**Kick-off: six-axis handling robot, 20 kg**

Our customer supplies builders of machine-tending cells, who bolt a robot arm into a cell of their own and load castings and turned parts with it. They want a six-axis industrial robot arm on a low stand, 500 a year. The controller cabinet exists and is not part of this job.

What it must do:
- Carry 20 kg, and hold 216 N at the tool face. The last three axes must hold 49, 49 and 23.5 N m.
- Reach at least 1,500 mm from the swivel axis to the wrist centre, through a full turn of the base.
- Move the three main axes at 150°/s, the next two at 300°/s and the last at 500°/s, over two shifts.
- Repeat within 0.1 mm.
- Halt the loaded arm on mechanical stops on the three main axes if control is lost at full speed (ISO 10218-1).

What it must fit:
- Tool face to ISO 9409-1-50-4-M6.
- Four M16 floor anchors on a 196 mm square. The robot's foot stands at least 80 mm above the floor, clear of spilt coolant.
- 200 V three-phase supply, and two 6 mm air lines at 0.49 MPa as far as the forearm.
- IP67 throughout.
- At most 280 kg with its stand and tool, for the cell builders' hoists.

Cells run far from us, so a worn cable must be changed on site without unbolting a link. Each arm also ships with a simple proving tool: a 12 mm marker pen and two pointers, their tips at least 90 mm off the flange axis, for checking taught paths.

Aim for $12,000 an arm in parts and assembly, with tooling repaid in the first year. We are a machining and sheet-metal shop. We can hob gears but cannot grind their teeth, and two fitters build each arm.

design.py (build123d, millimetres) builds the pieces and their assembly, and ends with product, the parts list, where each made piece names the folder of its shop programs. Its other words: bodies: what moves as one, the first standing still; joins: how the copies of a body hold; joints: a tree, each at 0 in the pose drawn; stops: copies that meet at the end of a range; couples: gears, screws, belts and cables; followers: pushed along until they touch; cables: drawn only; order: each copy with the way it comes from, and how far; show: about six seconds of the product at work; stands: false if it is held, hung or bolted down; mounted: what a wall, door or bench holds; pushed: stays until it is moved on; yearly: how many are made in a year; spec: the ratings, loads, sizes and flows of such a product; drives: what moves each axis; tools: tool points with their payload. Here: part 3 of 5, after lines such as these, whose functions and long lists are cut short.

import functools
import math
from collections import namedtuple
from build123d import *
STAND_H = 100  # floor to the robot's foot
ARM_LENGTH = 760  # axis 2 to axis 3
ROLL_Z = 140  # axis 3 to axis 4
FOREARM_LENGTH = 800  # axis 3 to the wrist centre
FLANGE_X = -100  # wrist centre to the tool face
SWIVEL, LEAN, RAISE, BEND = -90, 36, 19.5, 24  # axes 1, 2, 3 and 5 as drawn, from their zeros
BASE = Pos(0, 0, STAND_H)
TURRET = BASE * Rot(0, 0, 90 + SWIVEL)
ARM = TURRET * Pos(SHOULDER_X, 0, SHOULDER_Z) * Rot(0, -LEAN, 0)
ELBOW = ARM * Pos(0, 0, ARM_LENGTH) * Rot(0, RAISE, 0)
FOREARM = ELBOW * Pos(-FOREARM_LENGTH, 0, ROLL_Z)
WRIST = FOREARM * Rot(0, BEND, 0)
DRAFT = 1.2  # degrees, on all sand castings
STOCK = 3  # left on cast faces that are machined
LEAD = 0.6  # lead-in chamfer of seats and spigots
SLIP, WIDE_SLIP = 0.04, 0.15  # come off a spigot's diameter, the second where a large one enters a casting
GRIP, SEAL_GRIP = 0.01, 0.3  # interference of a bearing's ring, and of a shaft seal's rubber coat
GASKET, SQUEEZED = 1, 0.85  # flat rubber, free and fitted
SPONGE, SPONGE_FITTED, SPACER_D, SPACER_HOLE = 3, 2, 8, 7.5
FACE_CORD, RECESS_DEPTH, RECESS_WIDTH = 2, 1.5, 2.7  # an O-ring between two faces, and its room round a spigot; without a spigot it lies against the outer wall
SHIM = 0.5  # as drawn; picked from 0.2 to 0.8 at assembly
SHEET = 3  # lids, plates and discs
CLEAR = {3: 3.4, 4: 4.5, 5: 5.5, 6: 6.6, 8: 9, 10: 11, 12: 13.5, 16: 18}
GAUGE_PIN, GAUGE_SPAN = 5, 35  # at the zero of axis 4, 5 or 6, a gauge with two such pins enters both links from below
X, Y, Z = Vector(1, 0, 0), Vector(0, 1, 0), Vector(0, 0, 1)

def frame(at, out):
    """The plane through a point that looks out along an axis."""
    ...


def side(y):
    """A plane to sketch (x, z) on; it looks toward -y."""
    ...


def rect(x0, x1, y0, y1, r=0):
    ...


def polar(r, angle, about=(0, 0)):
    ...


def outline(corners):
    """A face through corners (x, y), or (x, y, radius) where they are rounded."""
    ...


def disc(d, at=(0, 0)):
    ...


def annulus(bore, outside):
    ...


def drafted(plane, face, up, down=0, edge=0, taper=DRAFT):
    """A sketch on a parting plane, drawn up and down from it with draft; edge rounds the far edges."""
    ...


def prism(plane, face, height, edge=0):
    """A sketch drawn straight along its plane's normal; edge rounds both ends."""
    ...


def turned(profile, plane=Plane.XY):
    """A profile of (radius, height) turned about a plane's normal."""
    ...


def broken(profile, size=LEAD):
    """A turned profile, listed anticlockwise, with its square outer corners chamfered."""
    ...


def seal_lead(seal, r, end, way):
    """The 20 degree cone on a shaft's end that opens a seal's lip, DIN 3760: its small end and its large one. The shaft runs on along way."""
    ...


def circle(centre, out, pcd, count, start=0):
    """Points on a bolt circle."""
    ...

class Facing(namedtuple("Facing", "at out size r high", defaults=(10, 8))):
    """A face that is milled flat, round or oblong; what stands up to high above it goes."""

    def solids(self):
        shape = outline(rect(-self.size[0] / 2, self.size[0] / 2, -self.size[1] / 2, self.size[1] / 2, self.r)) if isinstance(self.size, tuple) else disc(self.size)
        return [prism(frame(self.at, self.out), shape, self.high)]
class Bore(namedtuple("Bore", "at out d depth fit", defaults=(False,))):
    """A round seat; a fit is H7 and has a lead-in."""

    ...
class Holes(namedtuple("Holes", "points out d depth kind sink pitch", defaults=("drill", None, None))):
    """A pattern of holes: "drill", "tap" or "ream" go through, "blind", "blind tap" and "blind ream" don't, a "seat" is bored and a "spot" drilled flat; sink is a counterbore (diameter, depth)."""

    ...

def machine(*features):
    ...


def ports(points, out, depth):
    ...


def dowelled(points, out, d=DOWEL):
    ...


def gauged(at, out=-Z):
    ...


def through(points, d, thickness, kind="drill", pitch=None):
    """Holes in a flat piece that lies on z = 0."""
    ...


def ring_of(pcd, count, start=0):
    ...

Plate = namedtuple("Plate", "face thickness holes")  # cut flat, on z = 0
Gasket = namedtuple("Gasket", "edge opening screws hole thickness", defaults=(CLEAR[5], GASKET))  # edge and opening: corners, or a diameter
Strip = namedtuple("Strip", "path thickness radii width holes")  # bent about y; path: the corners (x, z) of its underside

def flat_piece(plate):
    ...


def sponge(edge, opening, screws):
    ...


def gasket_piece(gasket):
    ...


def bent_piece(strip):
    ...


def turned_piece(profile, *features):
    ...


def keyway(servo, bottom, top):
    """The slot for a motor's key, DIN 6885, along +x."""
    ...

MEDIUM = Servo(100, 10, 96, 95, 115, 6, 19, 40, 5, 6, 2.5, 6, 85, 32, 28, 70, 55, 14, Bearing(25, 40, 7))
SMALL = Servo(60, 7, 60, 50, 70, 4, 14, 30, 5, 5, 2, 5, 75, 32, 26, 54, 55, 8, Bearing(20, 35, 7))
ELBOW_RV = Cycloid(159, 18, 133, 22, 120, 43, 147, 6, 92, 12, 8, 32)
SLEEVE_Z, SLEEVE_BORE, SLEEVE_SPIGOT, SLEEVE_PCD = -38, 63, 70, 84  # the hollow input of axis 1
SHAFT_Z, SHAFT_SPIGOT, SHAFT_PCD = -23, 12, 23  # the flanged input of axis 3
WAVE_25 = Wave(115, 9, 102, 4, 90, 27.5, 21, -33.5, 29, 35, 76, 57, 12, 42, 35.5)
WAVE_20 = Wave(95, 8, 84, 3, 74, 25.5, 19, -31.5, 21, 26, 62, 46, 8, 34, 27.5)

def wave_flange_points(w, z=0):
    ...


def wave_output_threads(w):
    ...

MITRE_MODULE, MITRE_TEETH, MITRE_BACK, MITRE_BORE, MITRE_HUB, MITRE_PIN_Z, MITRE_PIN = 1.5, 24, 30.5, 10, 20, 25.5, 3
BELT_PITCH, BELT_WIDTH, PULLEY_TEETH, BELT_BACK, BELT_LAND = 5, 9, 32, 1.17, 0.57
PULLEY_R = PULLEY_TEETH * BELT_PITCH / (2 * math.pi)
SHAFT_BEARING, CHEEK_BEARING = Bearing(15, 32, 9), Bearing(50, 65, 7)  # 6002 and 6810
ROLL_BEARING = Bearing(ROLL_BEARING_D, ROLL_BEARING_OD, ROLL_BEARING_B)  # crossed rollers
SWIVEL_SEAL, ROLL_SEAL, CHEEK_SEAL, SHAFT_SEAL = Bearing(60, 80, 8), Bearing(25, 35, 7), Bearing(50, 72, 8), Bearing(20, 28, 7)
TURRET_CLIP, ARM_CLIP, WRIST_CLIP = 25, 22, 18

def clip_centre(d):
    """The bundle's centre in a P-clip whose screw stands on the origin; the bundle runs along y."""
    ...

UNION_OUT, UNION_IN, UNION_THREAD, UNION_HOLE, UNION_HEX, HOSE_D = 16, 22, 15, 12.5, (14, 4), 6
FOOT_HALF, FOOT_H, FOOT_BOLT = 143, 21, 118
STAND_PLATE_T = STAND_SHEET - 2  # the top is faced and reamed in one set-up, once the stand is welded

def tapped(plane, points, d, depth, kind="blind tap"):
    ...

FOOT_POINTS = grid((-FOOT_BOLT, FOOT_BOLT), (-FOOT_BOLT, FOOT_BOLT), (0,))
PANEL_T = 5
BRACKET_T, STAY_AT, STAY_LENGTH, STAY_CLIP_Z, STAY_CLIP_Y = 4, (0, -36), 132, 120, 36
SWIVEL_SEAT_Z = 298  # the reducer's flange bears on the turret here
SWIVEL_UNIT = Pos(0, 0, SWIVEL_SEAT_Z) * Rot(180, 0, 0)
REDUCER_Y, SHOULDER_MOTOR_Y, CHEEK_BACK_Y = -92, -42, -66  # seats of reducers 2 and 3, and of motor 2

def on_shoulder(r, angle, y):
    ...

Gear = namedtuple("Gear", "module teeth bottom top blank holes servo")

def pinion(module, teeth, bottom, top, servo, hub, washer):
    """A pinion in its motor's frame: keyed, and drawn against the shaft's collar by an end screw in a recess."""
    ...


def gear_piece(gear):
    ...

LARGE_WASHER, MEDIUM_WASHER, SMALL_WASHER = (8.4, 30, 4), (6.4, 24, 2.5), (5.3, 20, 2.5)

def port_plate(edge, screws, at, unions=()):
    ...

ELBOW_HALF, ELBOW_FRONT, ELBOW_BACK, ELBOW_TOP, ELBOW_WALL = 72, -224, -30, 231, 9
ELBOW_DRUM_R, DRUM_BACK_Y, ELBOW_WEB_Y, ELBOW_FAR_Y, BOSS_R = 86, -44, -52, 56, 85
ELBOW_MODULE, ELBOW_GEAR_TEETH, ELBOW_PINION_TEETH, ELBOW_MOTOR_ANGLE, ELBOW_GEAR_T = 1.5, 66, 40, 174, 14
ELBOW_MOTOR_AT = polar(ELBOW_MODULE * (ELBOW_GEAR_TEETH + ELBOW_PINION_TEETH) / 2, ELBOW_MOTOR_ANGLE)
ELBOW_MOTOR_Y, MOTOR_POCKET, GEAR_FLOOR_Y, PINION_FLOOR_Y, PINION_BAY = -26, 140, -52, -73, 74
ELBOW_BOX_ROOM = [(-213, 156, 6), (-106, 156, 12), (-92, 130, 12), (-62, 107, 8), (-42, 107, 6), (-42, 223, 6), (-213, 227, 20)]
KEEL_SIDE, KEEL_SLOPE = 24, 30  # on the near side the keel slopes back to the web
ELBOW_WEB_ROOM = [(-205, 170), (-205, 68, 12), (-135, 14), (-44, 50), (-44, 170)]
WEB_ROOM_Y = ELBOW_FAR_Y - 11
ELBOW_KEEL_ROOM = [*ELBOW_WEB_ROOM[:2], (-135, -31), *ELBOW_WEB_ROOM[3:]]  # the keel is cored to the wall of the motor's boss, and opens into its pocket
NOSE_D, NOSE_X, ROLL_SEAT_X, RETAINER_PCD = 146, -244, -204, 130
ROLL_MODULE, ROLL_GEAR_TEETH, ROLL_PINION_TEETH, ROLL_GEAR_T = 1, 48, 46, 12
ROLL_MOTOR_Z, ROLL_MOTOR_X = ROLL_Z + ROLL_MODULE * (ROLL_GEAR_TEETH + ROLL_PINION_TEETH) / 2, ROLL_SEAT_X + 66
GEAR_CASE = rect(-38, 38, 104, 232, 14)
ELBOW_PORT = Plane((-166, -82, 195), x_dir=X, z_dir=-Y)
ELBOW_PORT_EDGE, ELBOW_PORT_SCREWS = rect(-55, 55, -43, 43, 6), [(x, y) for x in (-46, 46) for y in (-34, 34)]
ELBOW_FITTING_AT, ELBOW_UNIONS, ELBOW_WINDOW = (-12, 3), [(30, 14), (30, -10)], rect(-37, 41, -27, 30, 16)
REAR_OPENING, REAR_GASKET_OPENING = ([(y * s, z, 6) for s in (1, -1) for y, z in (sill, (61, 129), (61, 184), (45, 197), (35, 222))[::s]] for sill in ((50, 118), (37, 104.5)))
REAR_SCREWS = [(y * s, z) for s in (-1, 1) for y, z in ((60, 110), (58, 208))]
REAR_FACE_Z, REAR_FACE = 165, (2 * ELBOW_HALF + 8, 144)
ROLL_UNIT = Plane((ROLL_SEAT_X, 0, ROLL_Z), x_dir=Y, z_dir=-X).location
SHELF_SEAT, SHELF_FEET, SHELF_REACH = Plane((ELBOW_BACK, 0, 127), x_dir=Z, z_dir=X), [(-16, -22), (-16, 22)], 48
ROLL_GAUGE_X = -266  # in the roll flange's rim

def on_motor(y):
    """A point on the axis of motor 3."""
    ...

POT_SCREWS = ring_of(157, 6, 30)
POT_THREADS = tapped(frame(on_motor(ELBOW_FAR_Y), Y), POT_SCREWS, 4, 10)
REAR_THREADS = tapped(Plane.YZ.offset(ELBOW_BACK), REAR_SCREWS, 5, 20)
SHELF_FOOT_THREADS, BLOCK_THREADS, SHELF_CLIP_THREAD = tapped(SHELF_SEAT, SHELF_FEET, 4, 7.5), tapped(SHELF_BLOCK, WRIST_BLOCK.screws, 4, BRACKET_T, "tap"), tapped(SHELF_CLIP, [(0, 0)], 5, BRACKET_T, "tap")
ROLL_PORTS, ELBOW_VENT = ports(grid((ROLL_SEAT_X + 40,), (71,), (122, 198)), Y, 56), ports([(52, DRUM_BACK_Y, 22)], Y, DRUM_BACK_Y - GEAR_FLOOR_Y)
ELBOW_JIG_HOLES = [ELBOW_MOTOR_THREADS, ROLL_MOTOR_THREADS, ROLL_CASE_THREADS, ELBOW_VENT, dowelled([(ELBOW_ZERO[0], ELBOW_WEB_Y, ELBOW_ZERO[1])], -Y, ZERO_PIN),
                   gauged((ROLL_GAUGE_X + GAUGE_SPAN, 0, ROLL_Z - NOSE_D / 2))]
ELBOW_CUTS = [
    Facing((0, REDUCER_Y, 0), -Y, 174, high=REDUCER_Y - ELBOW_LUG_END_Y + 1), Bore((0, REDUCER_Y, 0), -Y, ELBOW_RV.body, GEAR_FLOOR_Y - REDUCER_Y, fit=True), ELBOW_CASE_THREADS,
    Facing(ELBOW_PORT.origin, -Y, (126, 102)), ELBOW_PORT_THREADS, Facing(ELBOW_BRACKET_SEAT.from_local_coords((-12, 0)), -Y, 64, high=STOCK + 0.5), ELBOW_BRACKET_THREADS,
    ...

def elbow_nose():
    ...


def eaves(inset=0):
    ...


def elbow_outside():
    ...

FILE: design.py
@functools.cache
def elbow_room():
    floor, bay, pocket = ELBOW_MOTOR_Y + STOCK, PINION_BAY / 2 - 4, MOTOR_POCKET / 2
    with BuildPart() as room:
        add(prism(side(ELBOW_HALF - ELBOW_WALL), outline(ELBOW_BOX_ROOM), 2 * (ELBOW_HALF - ELBOW_WALL), edge=4) & eaves(ELBOW_WALL))
        add(prism(side(WEB_ROOM_Y), outline(ELBOW_WEB_ROOM), WEB_ROOM_Y - ELBOW_WEB_Y - ELBOW_WALL))
        add(prism(side(WEB_ROOM_Y), outline(ELBOW_KEEL_ROOM), WEB_ROOM_Y))
        add(drafted(side(0), outline(ELBOW_KEEL_ROOM), KEEL_SIDE - ELBOW_WALL, taper=KEEL_SLOPE))
        add([elbow_nose(), prism(Plane.YZ.offset(-215), outline(GEAR_CASE), 215 + ROLL_MOTOR_X + STOCK), prism(side(floor), disc(MOTOR_POCKET + 2, ELBOW_MOTOR_AT), 30)], mode=Mode.SUBTRACT)
        add([prism(frame(at, -Y), disc(22), 40) for at in ROLL_PORTS.points], mode=Mode.SUBTRACT)
        add(turned([(0, PINION_FLOOR_Y + STOCK), (bay, PINION_FLOOR_Y + STOCK, 3), (bay, floor), (pocket, floor, 1.5), (pocket, ELBOW_FAR_Y + STOCK), (0, ELBOW_FAR_Y + STOCK)], frame(on_motor(0), Y)))
        add(turned([(0, REDUCER_Y - STOCK), (ELBOW_RV.body / 2 - 4, REDUCER_Y - STOCK), (ELBOW_RV.body / 2 - 4, GEAR_FLOOR_Y - STOCK, 3), (0, GEAR_FLOOR_Y - STOCK)], frame((0, 0, 0), Y)))
        add(prism(frame((ROLL_MOTOR_X + STOCK + 1, 0, ROLL_MOTOR_Z), -X), disc(SMALL.pilot - 10), 37))
        add(prism(ELBOW_PORT.offset(-34), outline(ELBOW_WINDOW), 34 + STOCK))
        add(prism(Plane.YZ.offset(-50), outline(REAR_OPENING), 50 + ELBOW_BACK + STOCK))
    return room.part


def roll_room():
    r, seat = ROLL_BEARING.outside / 2 - 4, ROLL_SEAT_X - STOCK - NOSE_X
    step = seat + WAVE_25.depth + 1
    return turned([(0, -STOCK - 4), (r, -STOCK - 4), (r, seat, 3), (41, seat), (41, step, 3), (21, step), (21, step + 23, 3), (0, step + 23)], frame((NOSE_X, 0, ROLL_Z), X))


def make_elbow_housing():
    with BuildPart() as housing:
        add(elbow_outside())
        add([elbow_room(), roll_room()], mode=Mode.SUBTRACT)
        machine(*ELBOW_CUTS, *ELBOW_JIG_HOLES)
    return housing.part


REAR_COVER_SIDE = [(-50, 80), (47, 80), (47, 184, 24), (0, ELBOW_TOP + 4, 10), (-50, ELBOW_TOP + 4)]
REAR_COVER_PLAN = [(-50, -90), (46, -90), (46, -22, 30), (4, 80), (-50, 80)]
REAR_COVER_WALL, REAR_COVER_EAR = 5, 16  # the ears lie under the screws
REAR_EARS = [(y * s, z, r) for s in (1, -1) for y, z, r in ((ELBOW_HALF, 98, 10), (ELBOW_HALF, 213, 8), (43, ELBOW_TOP, 8))[::s]]
REAR_COVER_CUTS = [Facing((ELBOW_BACK, 0, REAR_FACE_Z), -X, REAR_FACE), REAR_THREADS.cleared(REAR_COVER_EAR + 3, sink=(10, 3))]


def rear_cover_body(inset):
    """The rear cover, or the room in it, with a notch for a screw at each corner."""
    y, z0, z1, r, shift = ELBOW_HALF - inset - 0.6, 98.6 + inset, ELBOW_TOP - inset - 0.6, 6, Pos(-inset, 0)
    right = [(y - 23, z0, r), (y - 23, z0 + 23, r), (y, z0 + 23, r), (y, z1 - 31, r), (y - 26, z1 - 31, r), (y - 26, z1, r)]
    body = drafted(Plane.YZ.offset(ELBOW_BACK - STOCK), outline(right + [(-a, b, c) for a, b, c in right[::-1]]), 90)
    return body & prism(side(100), Pos(0, -0.4 * inset) * shift * outline(REAR_COVER_SIDE), 200) & prism(Plane.XY, shift * outline(REAR_COVER_PLAN), 300)


@functools.cache
def rear_cover_outside():
    with BuildPart() as casting:
        add(rear_cover_body(0))
        add(drafted(Plane.YZ.offset(ELBOW_BACK - STOCK), outline(REAR_EARS), REAR_COVER_EAR + STOCK + 1.5, edge=2))
    return casting.part


def make_rear_cover():
    with BuildPart() as cover:
        add(rear_cover_outside())
        add(rear_cover_body(REAR_COVER_WALL), mode=Mode.SUBTRACT)
        machine(*REAR_COVER_CUTS)
    return cover.part


POT_H, POT_R, POT_TOP_R, POT_WALL, POT_RIM = 72, 73.5, 61, 4.5, 6  # over motor 3
POT_CUTS = [Facing(on_motor(ELBOW_FAR_Y), -Y, 2 * BOSS_R + 14), POT_THREADS.cleared(POT_RIM + 3, sink=(8, 3))]


def motor_cover_outside():
    return turned([(0, -STOCK), (BOSS_R - 0.5, -STOCK), (BOSS_R - 1, POT_RIM + 1, 2), (POT_R, POT_RIM + 1.3, 1.5), (POT_TOP_R, POT_H, 14), (0, POT_H)], frame(on_motor(ELBOW_FAR_Y), Y))


def motor_cover_room():
    return turned([(0, -STOCK), (POT_R - POT_WALL + 1, -STOCK), (POT_TOP_R - POT_WALL + 0.5, POT_H - POT_WALL, 10), (0, POT_H - POT_WALL)], frame(on_motor(ELBOW_FAR_Y), Y))


def make_motor_cover():
    with BuildPart() as cover:
        add(motor_cover_outside())
        add(motor_cover_room(), mode=Mode.SUBTRACT)
        machine(*POT_CUTS)
    return cover.part


ELBOW_PLATE, ELBOW_GASKET = port_plate(ELBOW_PORT_EDGE, ELBOW_PORT_SCREWS, ELBOW_FITTING_AT, ELBOW_UNIONS), sponge(ELBOW_PORT_EDGE, ELBOW_WINDOW, ELBOW_PORT_SCREWS)
REAR_GASKET, MOTOR_GASKET = Gasket(REAR_EARS, REAR_GASKET_OPENING, REAR_SCREWS), Gasket(2 * BOSS_R - 2, MOTOR_POCKET + 1, POT_SCREWS, CLEAR[4])
ELBOW_TIP = ELBOW_MODULE * (ELBOW_GEAR_TEETH + 2) / 2
ELBOW_GEAR_HOLES = Holes(circle((0, 0, ELBOW_GEAR_T), Z, SHAFT_PCD, 4), Z, CLEAR[4], ELBOW_GEAR_T, sink=(8, 4.5))
ELBOW_GEAR = Gear(ELBOW_MODULE, ELBOW_GEAR_TEETH, 0, ELBOW_GEAR_T, [(SHAFT_SPIGOT / 2 + LEAD, 0), (ELBOW_TIP, 0), (ELBOW_TIP, ELBOW_GEAR_T), (SHAFT_SPIGOT / 2, ELBOW_GEAR_T), (SHAFT_SPIGOT / 2, LEAD)], [ELBOW_GEAR_HOLES], None)
ELBOW_PINION = pinion(ELBOW_MODULE, ELBOW_PINION_TEETH, 28, 43, MEDIUM, 32, MEDIUM_WASHER[1])
ROLL_TIP = ROLL_MODULE * (ROLL_GEAR_TEETH + 2) / 2
ROLL_GEAR_HOLES = Holes(circle((0, 0, ROLL_GEAR_T), Z, WAVE_25.in_pcd, 6), Z, CLEAR[3], ROLL_GEAR_T)
ROLL_GEAR = Gear(ROLL_MODULE, ROLL_GEAR_TEETH, 0, ROLL_GEAR_T, [(13.25, -3), (WAVE_25.bore / 2 - 0.4, -3), (WAVE_25.bore / 2 - SLIP / 2, -2.6), (WAVE_25.bore / 2 - SLIP / 2, 0), (ROLL_TIP, 0), (ROLL_TIP, ROLL_GEAR_T), (13.25, ROLL_GEAR_T)], [ROLL_GEAR_HOLES], None)
ROLL_PINION = pinion(ROLL_MODULE, ROLL_PINION_TEETH, 20, 33, SMALL, 26, SMALL_WASHER[1])

LOOM_SHELF = Strip([(-22, 0), (0, 0), (0, SHELF_REACH)], BRACKET_T, [BRACKET_T], 72,
                   [through(SHELF_FEET, CLEAR[4], BRACKET_T), *[h._replace(points=[SHELF_SEAT.to_local_coords(p) for p in h.points], out=X) for h in (BLOCK_THREADS, SHELF_CLIP_THREAD)]])

# In the frame of reducer 4. A crossed roller bearing of its own carries the forearm: it allows 2080 Nm of tilt, against 250 at rest and 700 at
# the peak of axis 3. Its rings are made up to 0.1 under width, so neither clamp may bottom: the flange stands clear of the hub's top, and all its
# screws' force passes the inner ring. The spacer is faced at assembly, to bring the outer ring level with the hub's shoulder; the retainer's shim is
# then picked thinner than the gap by the nip, and the ring takes half of twelve M5, 36 kN against the 24 that the peak needs
# The hub's shoulder bears the flange's screws, which are tightened to 9 Nm. The bearing stands proud of the nose, and centres the retainer
FLANGE_GAP, RETAINER_NIP, RETAINER_D, HUB_SHOULDER, RING_RELIEF = 0.3, 0.05, 142, 6, 1
OUT_25, NOSE_Z, RETAINER_T, ROLL_HUB_TOP = WAVE_25.out_z, ROLL_SEAT_X - NOSE_X, 6, 57
ROLL_BEARING_Z = OUT_25 + HUB_SHOULDER
ROLL_BEARING_TOP, ROLL_SEAT_R, ROLL_HUB_R = ROLL_BEARING_Z + ROLL_BEARING.width, ROLL_BEARING.outside / 2 - WIDE_SLIP / 2, (ROLL_BEARING.bore + GRIP) / 2
ROLL_FLANGE_D, ROLL_FLANGE_BACK, ROLL_FLANGE_FACE, NECK_SPIGOT, NECK_PCD = 134, 53, 74, 82, 112
V_RING_D, V_RING_H, V_RING_STRETCH, ROLL_TUBE_BORE, ROLL_TUBE_END = 100, 7.6, 1.1, 21, -76
ROLL_HUB = broken([(ROLL_SEAL.bore / 2, OUT_25), (WAVE_25.out_d / 2, OUT_25), (WAVE_25.out_d / 2, OUT_25 - 2.5), (44.5, OUT_25 - 2.5), (44.5, ROLL_BEARING_Z), (ROLL_HUB_R, ROLL_BEARING_Z),
                   (ROLL_HUB_R, ROLL_HUB_TOP), (ROLL_SEAL.bore / 2, ROLL_HUB_TOP)])
ROLL_OUTPUT_HOLES = wave_output_threads(WAVE_25).cleared(ROLL_HUB_TOP - OUT_25, sink=(7.5, ROLL_HUB_TOP - OUT_25 - 10.5))
ROLL_HUB_THREADS = Holes(circle((0, 0, ROLL_HUB_TOP), Z, 66, 12), Z, 6, 17, "blind tap")
ROLL_TUBE_THREADS = Holes(circle((0, 0, ROLL_HUB_TOP), Z, 36, 3), Z, 3, 7, "blind tap")
ROLL_HUB_CUTS = [ROLL_OUTPUT_HOLES, ROLL_HUB_THREADS, ROLL_TUBE_THREADS]
ROLL_SPACER = broken([(55, WAVE_25.thick), (58.5, WAVE_25.thick), (58.5, ROLL_BEARING_Z - 3), (ROLL_SEAT_R, ROLL_BEARING_Z - 3), (ROLL_SEAT_R, ROLL_BEARING_Z), (55, ROLL_BEARING_Z)], 0.3)
SPACER_HOLES = [Holes([out * 58.5 + Z * 14], out, 4, 4) for out in (X, Y, -X, -Y)]  # they let the grease through
RETAINER_BACK, RETAINER_FACE, FLANGE_FLOOR = NOSE_Z + SHIM + RETAINER_NIP, NOSE_Z + RETAINER_T, ROLL_HUB_TOP + FLANGE_GAP
RELIEF_Z, RETAINER_SEAT_R = ROLL_BEARING_TOP + RING_RELIEF, (ROLL_BEARING.outside + WIDE_SLIP) / 2
ROLL_RETAINER = broken([(V_RING_D / 2 + 1, RELIEF_Z), (55, RELIEF_Z), (55, ROLL_BEARING_TOP), (RETAINER_SEAT_R, ROLL_BEARING_TOP), (RETAINER_SEAT_R, RETAINER_BACK), (RETAINER_D / 2, RETAINER_BACK),
                        (RETAINER_D / 2, RETAINER_FACE), (V_RING_D / 2 + 1, RETAINER_FACE)], 0.4)
RETAINER_HOLES = Holes(circle((0, 0, RETAINER_FACE), Z, RETAINER_PCD, 12, 15), Z, CLEAR[5], RETAINER_T)
RETAINER_SHIM = Plate(annulus(ROLL_BEARING.outside + 0.5, RETAINER_D), SHIM, [through(ring_of(RETAINER_PCD, 12, 15), CLEAR[5], SHIM)])
ROLL_FLANGE = broken([(23, FLANGE_FLOOR), (ROLL_HUB_R + SLIP / 2, FLANGE_FLOOR), (ROLL_HUB_R + SLIP / 2, ROLL_BEARING_TOP), (45, ROLL_BEARING_TOP), (45, RELIEF_Z), (V_RING_D / 2, RELIEF_Z), (V_RING_D / 2, ROLL_FLANGE_BACK),
                      (ROLL_FLANGE_D / 2, ROLL_FLANGE_BACK), (ROLL_FLANGE_D / 2, ROLL_FLANGE_FACE), (NECK_SPIGOT / 2 - SLIP / 2, ROLL_FLANGE_FACE), (NECK_SPIGOT / 2 - SLIP / 2, ROLL_FLANGE_FACE + 5), (23, ROLL_FLANGE_FACE + 5)])
ROLL_FLANGE_HOLES = ROLL_HUB_THREADS.cleared(ROLL_FLANGE_FACE + 5 - ROLL_HUB_TOP, sink=(11, 7))
NECK_THREADS = Holes(circle((0, 0, ROLL_FLANGE_FACE), Z, NECK_PCD, 8, 22.5), Z, 8, ROLL_FLANGE_FACE - ROLL_FLANGE_BACK, "tap")
ROLL_DOWEL = dowelled(circle((0, 0, ROLL_FLANGE_FACE), Z, NECK_PCD, 1), Z)
ROLL_FLANGE_CUTS, ROLL_GAUGE_HOLE = [ROLL_FLANGE_HOLES, NECK_THREADS, ROLL_DOWEL], gauged((0, ROLL_FLANGE_D / 2, ROLL_SEAT_X - ROLL_GAUGE_X), Y)
ROLL_TUBE_R, ROLL_TUBE_TOP, ROLL_TUBE_MOUTH = ROLL_SEAL.bore / 2 - SLIP / 2, ROLL_HUB_TOP + 3, ROLL_HUB_TOP + 11
ROLL_TUBE = broken([(ROLL_TUBE_BORE / 2, ROLL_TUBE_END), *seal_lead(ROLL_SEAL, ROLL_TUBE_R, ROLL_TUBE_END, 1), (ROLL_TUBE_R, ROLL_HUB_TOP), (22, ROLL_HUB_TOP), (22, ROLL_TUBE_TOP),
                    (ROLL_SEAL.bore / 2, ROLL_TUBE_TOP), (ROLL_SEAL.bore / 2, ROLL_TUBE_MOUTH), (ROLL_TUBE_BORE / 2, ROLL_TUBE_MOUTH)], 0.5)
ROLL_TUBE_CUTS = [ROLL_TUBE_THREADS.cleared(ROLL_TUBE_TOP - ROLL_HUB_TOP)]


def make_loom_shelf():
    return bent_piece(LOOM_SHELF)


def make_elbow_plate():
    return flat_piece(ELBOW_PLATE)


def make_elbow_gasket():
    return gasket_piece(ELBOW_GASKET)


def make_rear_gasket():
    return gasket_piece(REAR_GASKET)


def make_motor_gasket():
    return gasket_piece(MOTOR_GASKET)


def make_elbow_gear():
    return gear_piece(ELBOW_GEAR)


def make_elbow_pinion():
    return gear_piece(ELBOW_PINION)


def make_roll_gear():
    return gear_piece(ROLL_GEAR)


def make_roll_pinion():
    return gear_piece(ROLL_PINION)


def make_roll_hub():
    return turned_piece(ROLL_HUB, *ROLL_HUB_CUTS)


def make_roll_spacer():
    return turned_piece(ROLL_SPACER, *SPACER_HOLES)


def make_roll_retainer():
    return turned_piece(ROLL_RETAINER, RETAINER_HOLES)


def make_retainer_shim():
    return flat_piece(RETAINER_SHIM)


def make_roll_flange():
    return turned_piece(ROLL_FLANGE, *ROLL_FLANGE_CUTS, ROLL_GAUGE_HOLE)


def make_roll_tube():
    return turned_piece(ROLL_TUBE, *ROLL_TUBE_CUTS)


def make_v_ring():
    r = V_RING_D / 2
    return turned_piece([(r - V_RING_STRETCH, 2.3), (r + 2.5, 2.3), (r + 4.5, 0), (r + 5.5, 0), (r + 3.5, 3.3), (r + 5.5, 3.8), (r + 5.5, V_RING_H), (r - V_RING_STRETCH, V_RING_H)])


# ================================================================ neck and forearm
FOREARM_R, FOREARM_HALF, FOREARM_END, FORK_HALF, FORK_ROOT = 70, 82, 374, 49, 110
CHEEK_BOSS_HALF, CHEEK_BOSS_D = 43, 127  # the flange of reducer 6 swings round these bosses inside the fork
NECK_LENGTH = FOREARM_LENGTH + ROLL_SEAT_X - ROLL_FLANGE_FACE - FOREARM_END
NECK_D, NECK_BORE, NECK_FLANGE_T, NECK_FILLET, NECK_PILOT, NECK_SQUARE = 88, 76, 14, 4, 84, [(x * s, y, r) for s in (1, -1) for x, y, r in ((58.6, -64, 14), (60, 0, 0), (58.6, 64, 14))[::s]]
NECK_PILOT_H, NECK_DOWEL_AT = 6, (0, 54)
NECK_BOLTS = [(y, z) for y in (-44, 44) for z in (-48, 48)]
NECK = Plane.YZ.offset(FOREARM_END)
NECK_HOLES = Holes([(*p, NECK_LENGTH) for p in ring_of(NECK_PCD, 8, 22.5)], Z, CLEAR[8], NECK_FLANGE_T)
NECK_FOOT_HOLES = Holes([(*p, 0) for p in NECK_BOLTS], -Z, CLEAR[10], NECK_FLANGE_T)
NECK_DOWEL_HOLES = [dowelled(circle((0, 0, NECK_LENGTH), Z, NECK_PCD, 1), Z), dowelled([(*NECK_DOWEL_AT, 0)], -Z)]
NECK_REGISTER = [(NECK_SPIGOT / 2 + RECESS_WIDTH, 0), (NECK_SPIGOT / 2 + RECESS_WIDTH, -RECESS_DEPTH), (NECK_SPIGOT / 2 + 0.4, -RECESS_DEPTH), (NECK_SPIGOT / 2, -RECESS_DEPTH - 0.4), (NECK_SPIGOT / 2, -7), (NECK_BORE / 2, -7)]
NECK_PROFILE = [(NECK_BORE / 2, -NECK_PILOT_H), (NECK_PILOT / 2 - LEAD, -NECK_PILOT_H), (NECK_PILOT / 2 - SLIP / 2, LEAD - NECK_PILOT_H), (NECK_PILOT / 2 - SLIP / 2, 0), (90, 0), (90, NECK_FLANGE_T), (NECK_D / 2, NECK_FLANGE_T, NECK_FILLET),
                (NECK_D / 2, NECK_LENGTH - NECK_FLANGE_T, NECK_FILLET), (ROLL_FLANGE_D / 2, NECK_LENGTH - NECK_FLANGE_T), (ROLL_FLANGE_D / 2, NECK_LENGTH), *[(r, NECK_LENGTH + z) for r, z in NECK_REGISTER]]


def make_neck():
    with BuildPart() as neck:
        revolve(Plane.XZ * outline(NECK_PROFILE), Axis.Z)
        extrude(Face(disc(200).outer_wire(), [outline(NECK_SQUARE).outer_wire()]), NECK_FLANGE_T, dir=Z, mode=Mode.SUBTRACT)
        machine(NECK_HOLES, NECK_FOOT_HOLES, *NECK_DOWEL_HOLES)
    return neck.part


CHEEK_SEAT_Y, LEDGE_Y, CAVITY_HALF = 50, 67, (56, 62)
BEND_MOTOR_X, FLANGE_MOTOR_X = 220, 295  # for belts of 600 and 750
MOTOR_PLATE_T, MOTOR_PLATE_SLOTS = 5, [(x, z) for x in (-22, 22) for z in (-49, 49)]
HATCH_X, HATCH_Z, HATCH_T, HATCH_EDGE, HATCH_OPENING = 262, 75, 8, rect(-83, 83, -58, 58, 8), rect(-68, 68, -44, 44, 10)
HATCH_SCREWS = [(x, y) for x in (-75, -25, 25, 75) for y in (-51, 51)]
HATCHES = [Plane((HATCH_X, 0, s * HATCH_Z), x_dir=X, z_dir=Z * s) for s in (1, -1)]
HATCH_UNIONS = [(36, -30), (36, 30)]
COVER_END, COVER_TOP_Y, COVER_RIM, COVER_WALL, COVER_SLOPE = 351, 109, 6, 4, 38
COVER_POINTS = [(x, z) for x in (12, 114, 216, 318) for z in (-63.5, 63.5)] + [(344.5, z) for z in (-32, 32)] + [polar(63.5, a) for a in (135, 180, 225)]
CHEEKS = [Plane((0, s * FOREARM_HALF, 0), x_dir=X, z_dir=Y * s) for s in (-1, 1)]
SIDE_COVER_THREADS = [tapped(cheek, COVER_POINTS, 4, 10) for cheek in CHEEKS]
CHEEK_THREADS = [Holes(circle((0, s * CHEEK_SEAT_Y, 0), Y * s, WAVE_25.pcd, count, 15), Y * s, 4, CHEEK_SEAT_Y - CHEEK_BOSS_HALF + 1, "tap") for s, count in ((-1, 12), (1, 6))]
LEDGES = [Plane((x, s * LEDGE_Y, 0), x_dir=X, z_dir=Y * s) for x, s in ((BEND_MOTOR_X, -1), (FLANGE_MOTOR_X, 1))]
LEDGE_THREADS = [tapped(ledge, MOTOR_PLATE_SLOTS, 5, LEDGE_Y - CAVITY_HALF[0] + 1, "tap") for ledge in LEDGES]
HATCH_THREADS = [tapped(hatch, HATCH_SCREWS, 4, 9.5) for hatch in HATCHES]
FOREARM_THREADS = tapped(NECK, NECK_BOLTS, 10, 23, "tap")
FOREARM_DOWEL = dowelled([NECK.from_local_coords(NECK_DOWEL_AT)], X)
# A cast bridge under motor 5 carries the wrist loom's second clip, which is reached through the bottom hatch
BRIDGE_X, BRIDGE_Z, BRIDGE_T, BRIDGE_WIDTH = 222, -44, 10, 16
BRIDGE = [(y * s, z, r) for s in (1, -1) for y, z, r in ((42, BRIDGE_Z, 8), (48, -CAVITY_HALF[1], 0), (CAVITY_HALF[0] + 4, -CAVITY_HALF[1], 0), (CAVITY_HALF[0] + 4, BRIDGE_Z + BRIDGE_T, 3))[::s]]
FOREARM_CLIP = Plane((BRIDGE_X, -clip_centre(WRIST_CLIP).X, BRIDGE_Z), x_dir=Y, z_dir=-Z)
FOREARM_CLIP_THREAD = tapped(FOREARM_CLIP, [(0, 0)], 5, BRIDGE_T, "tap")
BEND_GAUGE_Y = -58
FOREARM_GAUGE_HOLE = Holes([(0, BEND_GAUGE_Y, -FOREARM_R - 1)], -Z, GAUGE_PIN, 7, "blind ream")
FOREARM_CUTS = [
    *[Facing((142, cheek.origin.Y, 0), cheek.z_dir, (436, 150), r=20) for cheek in CHEEKS], *[Facing((0, cheek.origin.Y, 0), cheek.z_dir, 150) for cheek in CHEEKS],
    *[Bore(cheek.origin, cheek.z_dir, WAVE_25.flange + 1, FOREARM_HALF - CHEEK_SEAT_Y, fit=cheek is CHEEKS[1]) for cheek in CHEEKS],
    *[Bore(Y * (s * CHEEK_SEAT_Y), Y * s, WAVE_25.body, 9, fit=s < 0) for s in (-1, 1)], *CHEEK_THREADS, *SIDE_COVER_THREADS,
    *[Facing(ledge.origin, ledge.z_dir, (80, 111), high=16) for ledge in LEDGES], *LEDGE_THREADS,
    *[Facing(hatch.origin, hatch.z_dir, (176, 126)) for hatch in HATCHES], *HATCH_THREADS,
    Facing(NECK.origin, X, (140, 150)), Bore(NECK.origin, X, NECK_PILOT + 2 * RECESS_WIDTH, RECESS_DEPTH), Bore(NECK.origin - X * RECESS_DEPTH, X, NECK_PILOT, NECK_PILOT_H + 1 - RECESS_DEPTH, fit=True),
    FOREARM_THREADS, FOREARM_DOWEL, FOREARM_CLIP_THREAD]


def capsule(r, end, corner):
    """The forearm's side view: round about axis 5, with rounded corners at the rear."""
    return [(-r, -r, r), (end, -r, corner), (end, r, corner), (-r, r, r)]


@functools.cache
def forearm_outside():
    half = FOREARM_HALF + STOCK
    r, end = FOREARM_R + half * math.tan(math.radians(DRAFT)), FOREARM_END + STOCK + 1.5
    with BuildPart() as casting:
        add(drafted(side(0), outline(capsule(r, end, 6)), half, half))
        add(drafted(side(0), outline(rect(HATCH_X - 85, HATCH_X + 85, -HATCH_Z - STOCK, HATCH_Z + STOCK, 4)), 60, 60, edge=2))
        for s in (-1, 1):
            add(prism(Plane.XY.offset(-80), outline([(COVER_END, s * (half + 2)), (COVER_END + 6, s * 70, 8), (end + 2, s * 62), (end + 2, s * (half + 2))]), 160), mode=Mode.SUBTRACT)
            floor = frame((0, s * (LEDGE_Y + STOCK), 0), Y * s)
            add(drafted(floor, outline(rect(72, 337, -55, 55, 12)), 20, taper=-4), mode=Mode.SUBTRACT)
            add(drafted(floor.offset(-7), outline(rect(74, 174, -53, 53, 10)), 8, taper=-4), mode=Mode.SUBTRACT)
            add(turned([(0, CHEEK_BOSS_HALF - 2), (40, CHEEK_BOSS_HALF - 2), (41, CHEEK_SEAT_Y + STOCK), (53, CHEEK_SEAT_Y + STOCK, 3), (55, half + 1), (0, half + 1)], frame((0, 0, 0), Y * s)), mode=Mode.SUBTRACT)
    return casting.part


def fork_room():
    with BuildPart() as room:
        add(prism(Plane.XY.offset(-80), outline([(-90, -FORK_HALF), (FORK_ROOT, -FORK_HALF, 12), (FORK_ROOT, FORK_HALF, 12), (-90, FORK_HALF)]), 160))
        add([prism(frame(Y * (s * CHEEK_BOSS_HALF), Y * s), disc(CHEEK_BOSS_D), 10) for s in (-1, 1)], mode=Mode.SUBTRACT)
    return room.part


@functools.cache
def forearm_room():
    y, z = CAVITY_HALF
    with BuildPart() as room:
        add(prism(side(y), outline(rect(FORK_ROOT + 8, FOREARM_END - 22, -z, z, 8)), 2 * y, edge=4))
        add(prism(side(LEDGE_Y + STOCK + 1), outline(rect(183, 333, -42, 42, 8)), 2 * (LEDGE_Y + STOCK + 1)))
        add(prism(Plane((HATCH_X, 0, -HATCH_Z - STOCK)), outline(HATCH_OPENING), 2 * (HATCH_Z + STOCK)))
        add(prism(NECK.offset(-30), disc(72), 30 + STOCK + 2))
        add(prism(Plane.YZ.offset(BRIDGE_X - BRIDGE_WIDTH / 2), outline(BRIDGE), BRIDGE_WIDTH), mode=Mode.SUBTRACT)
    return room.part


def make_forearm():
    with BuildPart() as forearm:
        add(forearm_outside())
        add([forearm_room(), fork_room()], mode=Mode.SUBTRACT)
        machine(*FOREARM_CUTS, FOREARM_GAUGE_HOLE)
    return forearm.part


COVER_H = COVER_TOP_Y - FOREARM_HALF
SIDE_COVER_HOLES = Holes([(*p, COVER_H) for p in COVER_POINTS], Z, CLEAR[4], COVER_H, sink=(8, COVER_H - COVER_RIM))
SIDE_COVER_CUTS = [Facing(((COVER_END - FOREARM_R) / 2, 0, 0), -Z, (COVER_END + FOREARM_R + 8, 2 * FOREARM_R + 12), r=20), SIDE_COVER_HOLES]

@functools.cache
def side_cover_outside():
    skirt = COVER_RIM + STOCK - 1
    shrunk = skirt * math.tan(math.radians(DRAFT))
    with BuildPart() as casting:
        add(drafted(Plane.XY.offset(-STOCK), outline(capsule(FOREARM_R, COVER_END, 28)), skirt))
        add(drafted(Plane.XY.offset(skirt - STOCK), outline(capsule(FOREARM_R - shrunk, COVER_END - shrunk, 28 - shrunk)), COVER_H + STOCK - skirt, edge=10, taper=COVER_SLOPE))
    return casting.part


def side_cover_room():
    return drafted(Plane.XY.offset(-STOCK), outline(capsule(FOREARM_R - 12.5, COVER_END - 12.5, 20)), COVER_H + STOCK - COVER_WALL, edge=4, taper=17)


def make_side_cover():
    with BuildPart() as cover:
        add(side_cover_outside())
        add(side_cover_room(), mode=Mode.SUBTRACT)
        machine(*SIDE_COVER_CUTS)
    return cover.part


BOTTOM_HATCH = Plate(outline(HATCH_EDGE), HATCH_T, [through(HATCH_SCREWS, CLEAR[4], HATCH_T)])
TOP_HATCH = BOTTOM_HATCH._replace(holes=[*BOTTOM_HATCH.holes, through(HATCH_UNIONS, UNION_HOLE, HATCH_T)])
HATCH_GASKET = Gasket(HATCH_EDGE, HATCH_OPENING, HATCH_SCREWS, CLEAR[4])
SIDE_GASKET = Gasket(capsule(FOREARM_R - 0.5, COVER_END - 0.5, 28), capsule(FOREARM_R - 11.5, COVER_END - 11.5, 18), COVER_POINTS, CLEAR[4])
SLOT_HALF = 2  # the motor slides so far each way, to tension its belt
MOTOR_PLATE_THREADS = through(ring_of(SMALL.pcd, 4, 45), 4, MOTOR_PLATE_T, "tap")
MOTOR_PLATE = Plate(Face(outline(rect(-35, 35, -55, 55, 9)).outer_wire(), [outline(rect(x - SLOT_HALF - 2.75, x + SLOT_HALF + 2.75, z - 2.75, z + 2.75, 2.75)).outer_wire() for x, z in MOTOR_PLATE_SLOTS]),
                    MOTOR_PLATE_T, [through([(0, 0)], SMALL.pilot + 0.3, MOTOR_PLATE_T), MOTOR_PLATE_THREADS])


def make_top_hatch():
    return flat_piece(TOP_HATCH)


def make_bottom_hatch():
    return flat_piece(BOTTOM_HATCH)


def make_hatch_gasket():
    return gasket_piece(HATCH_GASKET)


def make_side_gasket():
    return gasket_piece(SIDE_GASKET)


def make_motor_plate():
    return flat_piece(MOTOR_PLATE)


# Pulleys have one flange each. The bend pulley's lies outside its belt, and a guide on the cross shaft does the same for the other belt
BELT_Y, PULLEY_FACE, GROOVE_W, GROOVE_DEPTH = 97.5, 10, 3.3, 2.2
PULLEY_TIP = PULLEY_R - BELT_LAND
PULLEY_TOP = BELT_Y + PULLEY_FACE / 2 - LEDGE_Y  # in its motor's frame
DRIVE_PULLEY = [(SMALL.shaft / 2 + LEAD, SMALL.collar), (10, SMALL.collar), (10, SMALL.collar + 2), (13, SMALL.collar + 5), (13, PULLEY_TOP - PULLEY_FACE - 2), (PULLEY_TIP + 3, PULLEY_TOP - PULLEY_FACE - 2),
                (PULLEY_TIP + 3, PULLEY_TOP - PULLEY_FACE), (PULLEY_TIP, PULLEY_TOP - PULLEY_FACE), (PULLEY_TIP, PULLEY_TOP), (SMALL_WASHER[1] / 2 + 0.5, PULLEY_TOP),
                (SMALL_WASHER[1] / 2 + 0.5, SMALL.reach + 0.3), (SMALL.shaft / 2, SMALL.reach + 0.3), (SMALL.shaft / 2, SMALL.collar + LEAD)]
GUIDE_Z = PULLEY_TOP - SMALL.reach - 0.2
BELT_GUIDE = [(CLEAR[5] / 2, 0), (SMALL_WASHER[1] / 2, 0), (SMALL_WASHER[1] / 2, GUIDE_Z), (PULLEY_TIP + 3, GUIDE_Z), (PULLEY_TIP + 3, GUIDE_Z + 1.7), (5.5, GUIDE_Z + 1.7), (5.5, SMALL_WASHER[2]), (CLEAR[5] / 2, SMALL_WASHER[2])]
BEND_PULLEY_T = PULLEY_FACE + 2
BEND_PULLEY = [(12, -3), (WAVE_25.bore / 2 - 0.4, -3), (WAVE_25.bore / 2 - SLIP / 2, -2.6), (WAVE_25.bore / 2 - SLIP / 2, 0), (PULLEY_TIP, 0), (PULLEY_TIP, PULLEY_FACE), (PULLEY_TIP + 3, PULLEY_FACE), (PULLEY_TIP + 3, BEND_PULLEY_T), (12, BEND_PULLEY_T)]
BEND_PULLEY_HOLES = Holes(circle((0, 0, BEND_PULLEY_T), Z, WAVE_25.in_pcd, 6), Z, CLEAR[3], BEND_PULLEY_T, sink=(6, BEND_PULLEY_T - 7.5))


def grooves(bottom):
    with PolarLocations(0, PULLEY_TEETH, 180 / PULLEY_TEETH):
        add(prism(Plane.XY.offset(bottom), outline(rect(PULLEY_TIP - GROOVE_DEPTH, PULLEY_TIP + 4, -GROOVE_W / 2, GROOVE_W / 2, GROOVE_W / 2)), PULLEY_FACE), mode=Mode.SUBTRACT)


def make_drive_pulley():
    with BuildPart() as pulley:
        revolve(Plane.XZ * outline(DRIVE_PULLEY), Axis.Z)
        grooves(PULLEY_TOP - PULLEY_FACE)
        keyway(SMALL, SMALL.collar, SMALL.reach + 0.3)
    return pulley.part


def make_belt_guide():
    return turned_piece(BELT_GUIDE)


def make_bend_pulley():
    with BuildPart() as pulley:
        revolve(Plane.XZ * outline(BEND_PULLEY), Axis.Z)
        grooves(0)
        machine(BEND_PULLEY_HOLES)
    return pulley.part


# ================================================================ wrist and tool
BEND_UNIT = frame((0, -CHEEK_SEAT_Y - WAVE_25.thick, 0), Y).location
BEND_OUTPUT_Y = -CHEEK_SEAT_Y - WAVE_25.thick + WAVE_25.out_z
WRIST_R, WRIST_HALF, WRIST_BORE, WRIST_FLOOR_Y, FLANGE_SEAT_X, TRUNNION_PCD = 45, 40.5, 66, -29, -66, 77
FLANGE_UNIT = Plane((FLANGE_SEAT_X, 0, 0), x_dir=Y, z_dir=-X).location
BEND_OUTPUT_HOLES = Holes(circle((0, WRIST_FLOOR_Y, 0), Y, WAVE_25.out_pcd, WAVE_25.out_count, 15), Y, CLEAR[4], WRIST_FLOOR_Y - BEND_OUTPUT_Y)
TRUNNION_THREADS = Holes(circle((0, WRIST_HALF, 0), Y, TRUNNION_PCD, 6, 30), Y, 4, 9.5, "blind tap")
FLANGE_CASE_TURN = Rot(0, 0, 15)  # so ten of the unit's twelve holes lie over the wrist
FLANGE_CASE_THREADS = Holes([at for p in wave_flange_points(WAVE_20) if abs((at := (FLANGE_UNIT * FLANGE_CASE_TURN * Pos(p)).position).Y) < WRIST_HALF], -X, 3, 7, "blind tap")
WRIST_PORTS = [ports([Z * (s * WRIST_R)], Z * s, WRIST_R - WRIST_BORE / 2 + 1) for s in (1, -1)]  # fill and vent of the mitre gears' room
FLANGE_GAUGE_X = -89  # in the tool flange's rim
WRIST_JIG_HOLES = [*WRIST_PORTS, gauged((0, BEND_GAUGE_Y + GAUGE_SPAN, -WRIST_R)), gauged((FLANGE_GAUGE_X + GAUGE_SPAN, 0, -WAVE_20.flange / 2))]
WRIST_CUTS = [
    *[Facing((-12, s * WRIST_HALF, 0), Y * s, (122, 98)) for s in (-1, 1)], Bore((0, -WRIST_HALF, 0), -Y, WAVE_25.out_d, WRIST_HALF + BEND_OUTPUT_Y, fit=True),
    Bore((0, WRIST_HALF, 0), Y, WRIST_BORE, WRIST_HALF - WRIST_FLOOR_Y, fit=True), BEND_OUTPUT_HOLES, TRUNNION_THREADS,
    Facing((FLANGE_SEAT_X, 0, 0), -X, WAVE_20.flange + 4), Bore((FLANGE_SEAT_X, 0, 0), -X, WAVE_20.body, WAVE_20.depth + 1, fit=True),
    Bore((FLANGE_SEAT_X + WAVE_20.depth + 1, 0, 0), -X, 42, 16), FLANGE_CASE_THREADS]


@functools.cache
def wrist_outside():
    end, nose, r = WRIST_HALF + STOCK + 0.5, STOCK + 0.5 - FLANGE_SEAT_X, WAVE_20.flange / 2
    with BuildPart() as casting:
        add(turned(rect(0, WRIST_R, -50, 50), frame((0, 0, 0), Y)))
        add(turned([(0, 0), (WRIST_R - 3, 0), (WRIST_R - 2, 42, 20), (r, 55, 10), (r, nose + 5), (0, nose + 5)], frame((0, 0, 0), -X)))
        add(drafted(Plane.XY, outline(rect(-nose, 50, -end, end)), 50, 50), mode=Mode.INTERSECT)
    return casting.part


@functools.cache
def wrist_room():
    step = -FLANGE_SEAT_X - WAVE_20.depth - 1 + STOCK
    with BuildPart() as room:
        add(turned([(0, WRIST_FLOOR_Y + STOCK), (WRIST_BORE / 2 - 4, WRIST_FLOOR_Y + STOCK, 3), (WRIST_BORE / 2 - 4, WRIST_HALF + 7), (0, WRIST_HALF + 7)], frame((0, 0, 0), Y)))
        add(turned([(0, 10), (17, 10), (17, step), (WAVE_20.body / 2 - 4, step, 3), (WAVE_20.body / 2 - 4, 7 - FLANGE_SEAT_X), (0, 7 - FLANGE_SEAT_X)], frame((0, 0, 0), -X)))
    return room.part


def make_wrist_housing():
    with BuildPart() as housing:
        add(wrist_outside())
        add(wrist_room(), mode=Mode.SUBTRACT)
        machine(*WRIST_CUTS, *WRIST_JIG_HOLES)
    return housing.part


# On axis 5, with z measured from the wrist centre toward +y
INNER_BEARING_Z, OUTER_BEARING_Z, CHEEK_BEARING_Z, TRUNNION_FLANGE_Z, CHEEK_RING_Z = 33, LEDGE_Y + SMALL.collar - SHAFT_BEARING.width, 59, 48.5, 69
END_FLOAT = 0.1  # of the cross shaft's outer bearing; the cheek bearing has no shoulder on the trunnion, and finds its own place
SHAFT_END, TRUNNION_END, SPACER_Z = LEDGE_Y + SMALL.reach, OUTER_BEARING_Z + SHAFT_BEARING.width, INNER_BEARING_Z + SHAFT_BEARING.width
SHAFT_SEAL_Z = SPACER_Z + SHAFT_SEAL.width + 3  # a seal between the two bearings runs on their spacer, and keeps the grease from the belt
SEAT_R, CHEEK_SEAT_R = (SHAFT_BEARING.outside - GRIP) / 2, (CHEEK_BEARING.outside - GRIP) / 2
JOURNAL_R, TRUNNION_R, TRUNNION_SPIGOT_R = (SHAFT_BEARING.bore + GRIP) / 2, (CHEEK_BEARING.bore + GRIP) / 2, (WRIST_BORE - SLIP) / 2
TRUNNION = broken([(SEAT_R, INNER_BEARING_Z), (TRUNNION_SPIGOT_R, INNER_BEARING_Z), (TRUNNION_SPIGOT_R, WRIST_HALF), (43.5, WRIST_HALF), (43.5, TRUNNION_FLANGE_Z), (TRUNNION_R, TRUNNION_FLANGE_Z),
                   *seal_lead(CHEEK_SEAL, TRUNNION_R, TRUNNION_END, -1)[::-1], (SEAT_R, TRUNNION_END), (SEAT_R, OUTER_BEARING_Z - END_FLOAT), (12, OUTER_BEARING_Z - END_FLOAT), (12, SHAFT_SEAL_Z),
                   (SHAFT_SEAL.outside / 2, SHAFT_SEAL_Z), (SHAFT_SEAL.outside / 2, SPACER_Z), (SEAT_R, SPACER_Z)], 0.5)
TRUNNION_HOLES = Holes(circle((0, 0, TRUNNION_FLANGE_Z), Z, TRUNNION_PCD, 6, 30), Z, CLEAR[4], TRUNNION_FLANGE_Z - WRIST_HALF, sink=(7.5, 4))
CHEEK_RING_R, CHEEK_SEAL_Z = WAVE_25.flange / 2 + 0.5 - WIDE_SLIP / 2, CHEEK_SEAT_Y + CHEEK_SEAL.width
CHEEK_RING = broken([(CHEEK_SEAL.outside / 2, CHEEK_SEAT_Y), (CHEEK_RING_R, CHEEK_SEAT_Y), (CHEEK_RING_R, CHEEK_SEAT_Y + WAVE_25.thick), (42, CHEEK_SEAT_Y + WAVE_25.thick), (42, CHEEK_RING_Z), (30.5, CHEEK_RING_Z),
                     (30.5, CHEEK_BEARING_Z + CHEEK_BEARING.width), (CHEEK_SEAT_R, CHEEK_BEARING_Z + CHEEK_BEARING.width), (CHEEK_SEAT_R, CHEEK_SEAL_Z), (CHEEK_SEAL.outside / 2, CHEEK_SEAL_Z)])
CHEEK_RING_HOLES = Holes(circle((0, 0, CHEEK_SEAT_Y + WAVE_25.thick), Z, WAVE_25.pcd, 6, 15), Z, CLEAR[4], WAVE_25.thick)
MITRE_SEAT_R, MITRE_END = MITRE_BORE / 2 - 0.01, 15
CROSS_SHAFT = broken([(0, MITRE_END), (MITRE_SEAT_R, MITRE_END), (MITRE_SEAT_R, MITRE_BACK), (9.5, MITRE_BACK), (9.5, INNER_BEARING_Z - SHIM), (JOURNAL_R, INNER_BEARING_Z - SHIM), (JOURNAL_R, LEDGE_Y + SMALL.collar - 0.5),
                      (SMALL.shaft / 2 - 0.01, LEDGE_Y + SMALL.collar - 0.5), (SMALL.shaft / 2 - 0.01, SHAFT_END), (0, SHAFT_END)], 0.5)
BEARING_SPACER = broken([(7.6, SPACER_Z), *seal_lead(SHAFT_SEAL, SHAFT_SEAL.bore / 2, SPACER_Z, 1), (SHAFT_SEAL.bore / 2, OUTER_BEARING_Z), (7.6, OUTER_BEARING_Z)], 0.3)  # the end screw clamps the inner rings through it
MITRE_PIN_HOLE = Holes([(MITRE_BORE / 2, 0, MITRE_PIN_Z)], X, MITRE_PIN, MITRE_BORE, "ream")
KEY_LENGTH, KEY_Z, KEY_SUNK = 16, SHAFT_END - 13, 3
CROSS_SHAFT_CUTS = [Holes([(0, 0, SHAFT_END)], Z, SMALL.end, 12, "blind tap"), MITRE_PIN_HOLE]
STUB_FACE = -FLANGE_SEAT_X + WAVE_20.input_z
MITRE_STUB = broken([(0, MITRE_END), (MITRE_SEAT_R, MITRE_END), (MITRE_SEAT_R, MITRE_BACK), (WAVE_20.in_d / 2, MITRE_BACK), (WAVE_20.in_d / 2, STUB_FACE - SHIM), (WAVE_20.bore / 2 - SLIP / 2, STUB_FACE - SHIM),
                     (WAVE_20.bore / 2 - SLIP / 2, STUB_FACE + 4), (0, STUB_FACE + 4)], 0.5)
MITRE_STUB_HOLES = Holes(circle((0, 0, MITRE_BACK), -Z, WAVE_20.in_pcd, 6), -Z, CLEAR[3], STUB_FACE - SHIM - MITRE_BACK)
STUB_SHIM = Plate(annulus(WAVE_20.bore + 0.4, WAVE_20.in_d), SHIM, [through(ring_of(WAVE_20.in_pcd, 6), CLEAR[3], SHIM)])  # with the shaft shim, it sets the mitre gears' mesh


def key_outline():
    return Plane.YZ.offset(SMALL.shaft / 2 - KEY_SUNK) * outline(rect(-SMALL.key / 2, SMALL.key / 2, KEY_Z - KEY_LENGTH / 2, KEY_Z + KEY_LENGTH / 2, SMALL.key / 2))


def make_trunnion():
    return turned_piece(TRUNNION, TRUNNION_HOLES)


def make_cheek_ring():
    return turned_piece(CHEEK_RING, CHEEK_RING_HOLES)


def make_cross_shaft():
    with BuildPart() as shaft:
        revolve(Plane.XZ * outline(CROSS_SHAFT), Axis.Z)
        extrude(key_outline(), SMALL.key, dir=X, mode=Mode.SUBTRACT)
        machine(*CROSS_SHAFT_CUTS)
    return shaft.part


def make_bearing_spacer():
    return turned_piece(BEARING_SPACER)


def make_stub_shim():
    return flat_piece(STUB_SHIM)


def make_key():
    with BuildPart() as key:
        extrude(key_outline(), SMALL.key, dir=X)
    return key.part


def make_mitre_stub():
    return turned_piece(MITRE_STUB, MITRE_STUB_HOLES, MITRE_PIN_HOLE)


# In the frame of reducer 6. The tool face is ISO 9409-1-50-4-M6.
OUT_20, TOOL_FACE = WAVE_20.out_z, FLANGE_SEAT_X - FLANGE_X
ISO_D, ISO_RECESS, ISO_PCD, ISO_DOWEL = 63, 31.5, 50, 6
TOOL_FLANGE = broken([(0, OUT_20), (WAVE_20.out_d / 2, OUT_20), (WAVE_20.out_d / 2, OUT_20 - 2.5), (38, OUT_20 - 2.5), (38, TOOL_FACE - 6), (ISO_D / 2, TOOL_FACE - 6), (ISO_D / 2, TOOL_FACE), (ISO_RECESS / 2, TOOL_FACE), (ISO_RECESS / 2, TOOL_FACE - 6), (0, TOOL_FACE - 6)])
FLANGE_OUTPUT_HOLES = wave_output_threads(WAVE_20).cleared(TOOL_FACE - OUT_20, sink=(7.5, 8.5))
TOOL_THREADS = Holes(circle((0, 0, TOOL_FACE), Z, ISO_PCD, 4, 45), Z, 6, TOOL_FACE - OUT_20, "tap")
DOWEL_AT = polar(ISO_PCD / 2, -90)
TOOL_FLANGE_CUTS = [FLANGE_OUTPUT_HOLES, TOOL_THREADS, Holes([(*DOWEL_AT, TOOL_FACE)], Z, ISO_DOWEL, 7, "blind ream")]
FLANGE_GAUGE_HOLE = gauged((0, 38, FLANGE_SEAT_X - FLANGE_GAUGE_X), Y)
HUB_LENGTH, TOOL_DISC_D, TOOL_DISC_T, POST_R = 30, 240, 10, 104
TOOL_HUB = broken([(10, TOOL_FACE - 5), (ISO_RECESS / 2 - SLIP / 2, TOOL_FACE - 5), (ISO_RECESS / 2 - SLIP / 2, TOOL_FACE), (ISO_D / 2, TOOL_FACE), (ISO_D / 2, TOOL_FACE + HUB_LENGTH), (10, TOOL_FACE + HUB_LENGTH)])
DISC_DOWELS, DOWEL_SLIP_D = ring_of(ISO_PCD, 2), ISO_DOWEL + 0.05  # each dowel is pressed into one piece, and slips into the next
TOOL_HUB_CUTS = [TOOL_THREADS.cleared(HUB_LENGTH), Holes([(*DOWEL_AT, TOOL_FACE)], -Z, DOWEL_SLIP_D, 7, "blind ream"), dowelled([(*p, TOOL_FACE + HUB_LENGTH) for p in DISC_DOWELS], Z, ISO_DOWEL)]
POINTER_ANGLES, PEN_ANGLE = (-90, 180), 90
POST_POINTS = [polar(POST_R, a) for a in (*POINTER_ANGLES, PEN_ANGLE)]
TOOL_DISC = Plate(disc(TOOL_DISC_D), TOOL_DISC_T, [through(ring_of(ISO_PCD, 4, 45) + POST_POINTS, CLEAR[6], TOOL_DISC_T), through(DISC_DOWELS, DOWEL_SLIP_D, TOOL_DISC_T, "ream")])
POINTER = broken([(0, 0), (9, 0), (9, 36), (6, 40), (6, 64), (0, 64)])
POST_THREAD = Holes([(0, 0, 0)], -Z, 6, 13, "blind tap")
PEN_D, PEN_Z, PEN_POST_H, PEN_PLAY = 12, 38, 52, 0.2
PEN_POST = broken([(0, 0), (10, 0), (10, PEN_POST_H), (0, PEN_POST_H)])
PEN_POST_CUTS = [POST_THREAD, Holes([(10, 0, PEN_Z)], X, PEN_D + PEN_PLAY, 20), Holes([(0, 0, PEN_POST_H)], Z, 5, PEN_POST_H - PEN_Z - 4, "tap")]


def make_tool_flange():
    return turned_piece(TOOL_FLANGE, *TOOL_FLANGE_CUTS, FLANGE_GAUGE_HOLE)


def make_tool_hub():
    return turned_piece(TOOL_HUB, *TOOL_HUB_CUTS)


def make_tool_disc():
    return flat_piece(TOOL_DISC)


def make_pointer():
    return turned_piece(POINTER, POST_THREAD)


def make_pen_post():
    return turned_piece(PEN_POST, *PEN_POST_CUTS)


def make_pen():
    return turned_piece([(0, -20), (PEN_D / 2, -20, 2), (PEN_D / 2, 82), (1.5, 106), (0, 108)])


# ================================================================ where everything sits
OVER_LID, OVER_PANEL, OVER_HATCH = SPONGE_FITTED + SHEET, SPONGE_FITTED + PANEL_T, SQUEEZED + HATCH_T


def on(link, plane, above=0, at=(0, 0)):
    return link * plane.location * Pos(*at, above)


def behind(link, plane, above=0, at=(0, 0)):
    """On the back of a plane, looking the other way."""
    return on(link, plane, above, at) * Rot(0, 180, 0)


def looking(link, at, out, x_dir):
    return link * Plane(at, x_dir=x_dir, z_dir=out).location


STAND = Pos(0, 0, STAND_H - STAND_PLATE_T)
FOOT_WASHERS = [BASE * Pos(p + Z * FOOT_H) for p in FOOT_POINTS]
SWIVEL_CASE, SWIVEL_CARRIER = TURRET * SWIVEL_UNIT, BASE * SWIVEL_UNIT
SHOULDER_CASE, SHOULDER_CARRIER = on(TURRET, frame(on_shoulder(0, 0, REDUCER_Y), -Y)), on(ARM, side(REDUCER_Y))
ELBOW_CASE, ELBOW_CARRIER = on(ELBOW, side(REDUCER_Y)), on(ARM, side(REDUCER_Y), at=(0, ARM_LENGTH))
ROLL, FLANGE = ELBOW * ROLL_UNIT, WRIST * FLANGE_UNIT
BEND_CASE, BEND_OUTPUT = FOREARM * BEND_UNIT, WRIST * BEND_UNIT
CROSS, CROSS_WRIST = on(FOREARM, frame((0, 0, 0), Y)), on(WRIST, frame((0, 0, 0), Y))
STUB, FLANGE_INPUT = (place * Rot(0, 0, BEND + 180 / MITRE_TEETH) for place in (looking(WRIST, (0, 0, 0), -X, Y), FLANGE))
SWIVEL_GEAR_PLACE = TURRET * Pos(0, 0, SWIVEL_SEAT_Z - SLEEVE_Z)
ROLL_GEAR_PLACE, BEND_PULLEY_PLACE = (unit * Pos(0, 0, WAVE_25.input_z) * Rot(180, 0, 0) for unit in (ROLL, BEND_CASE))
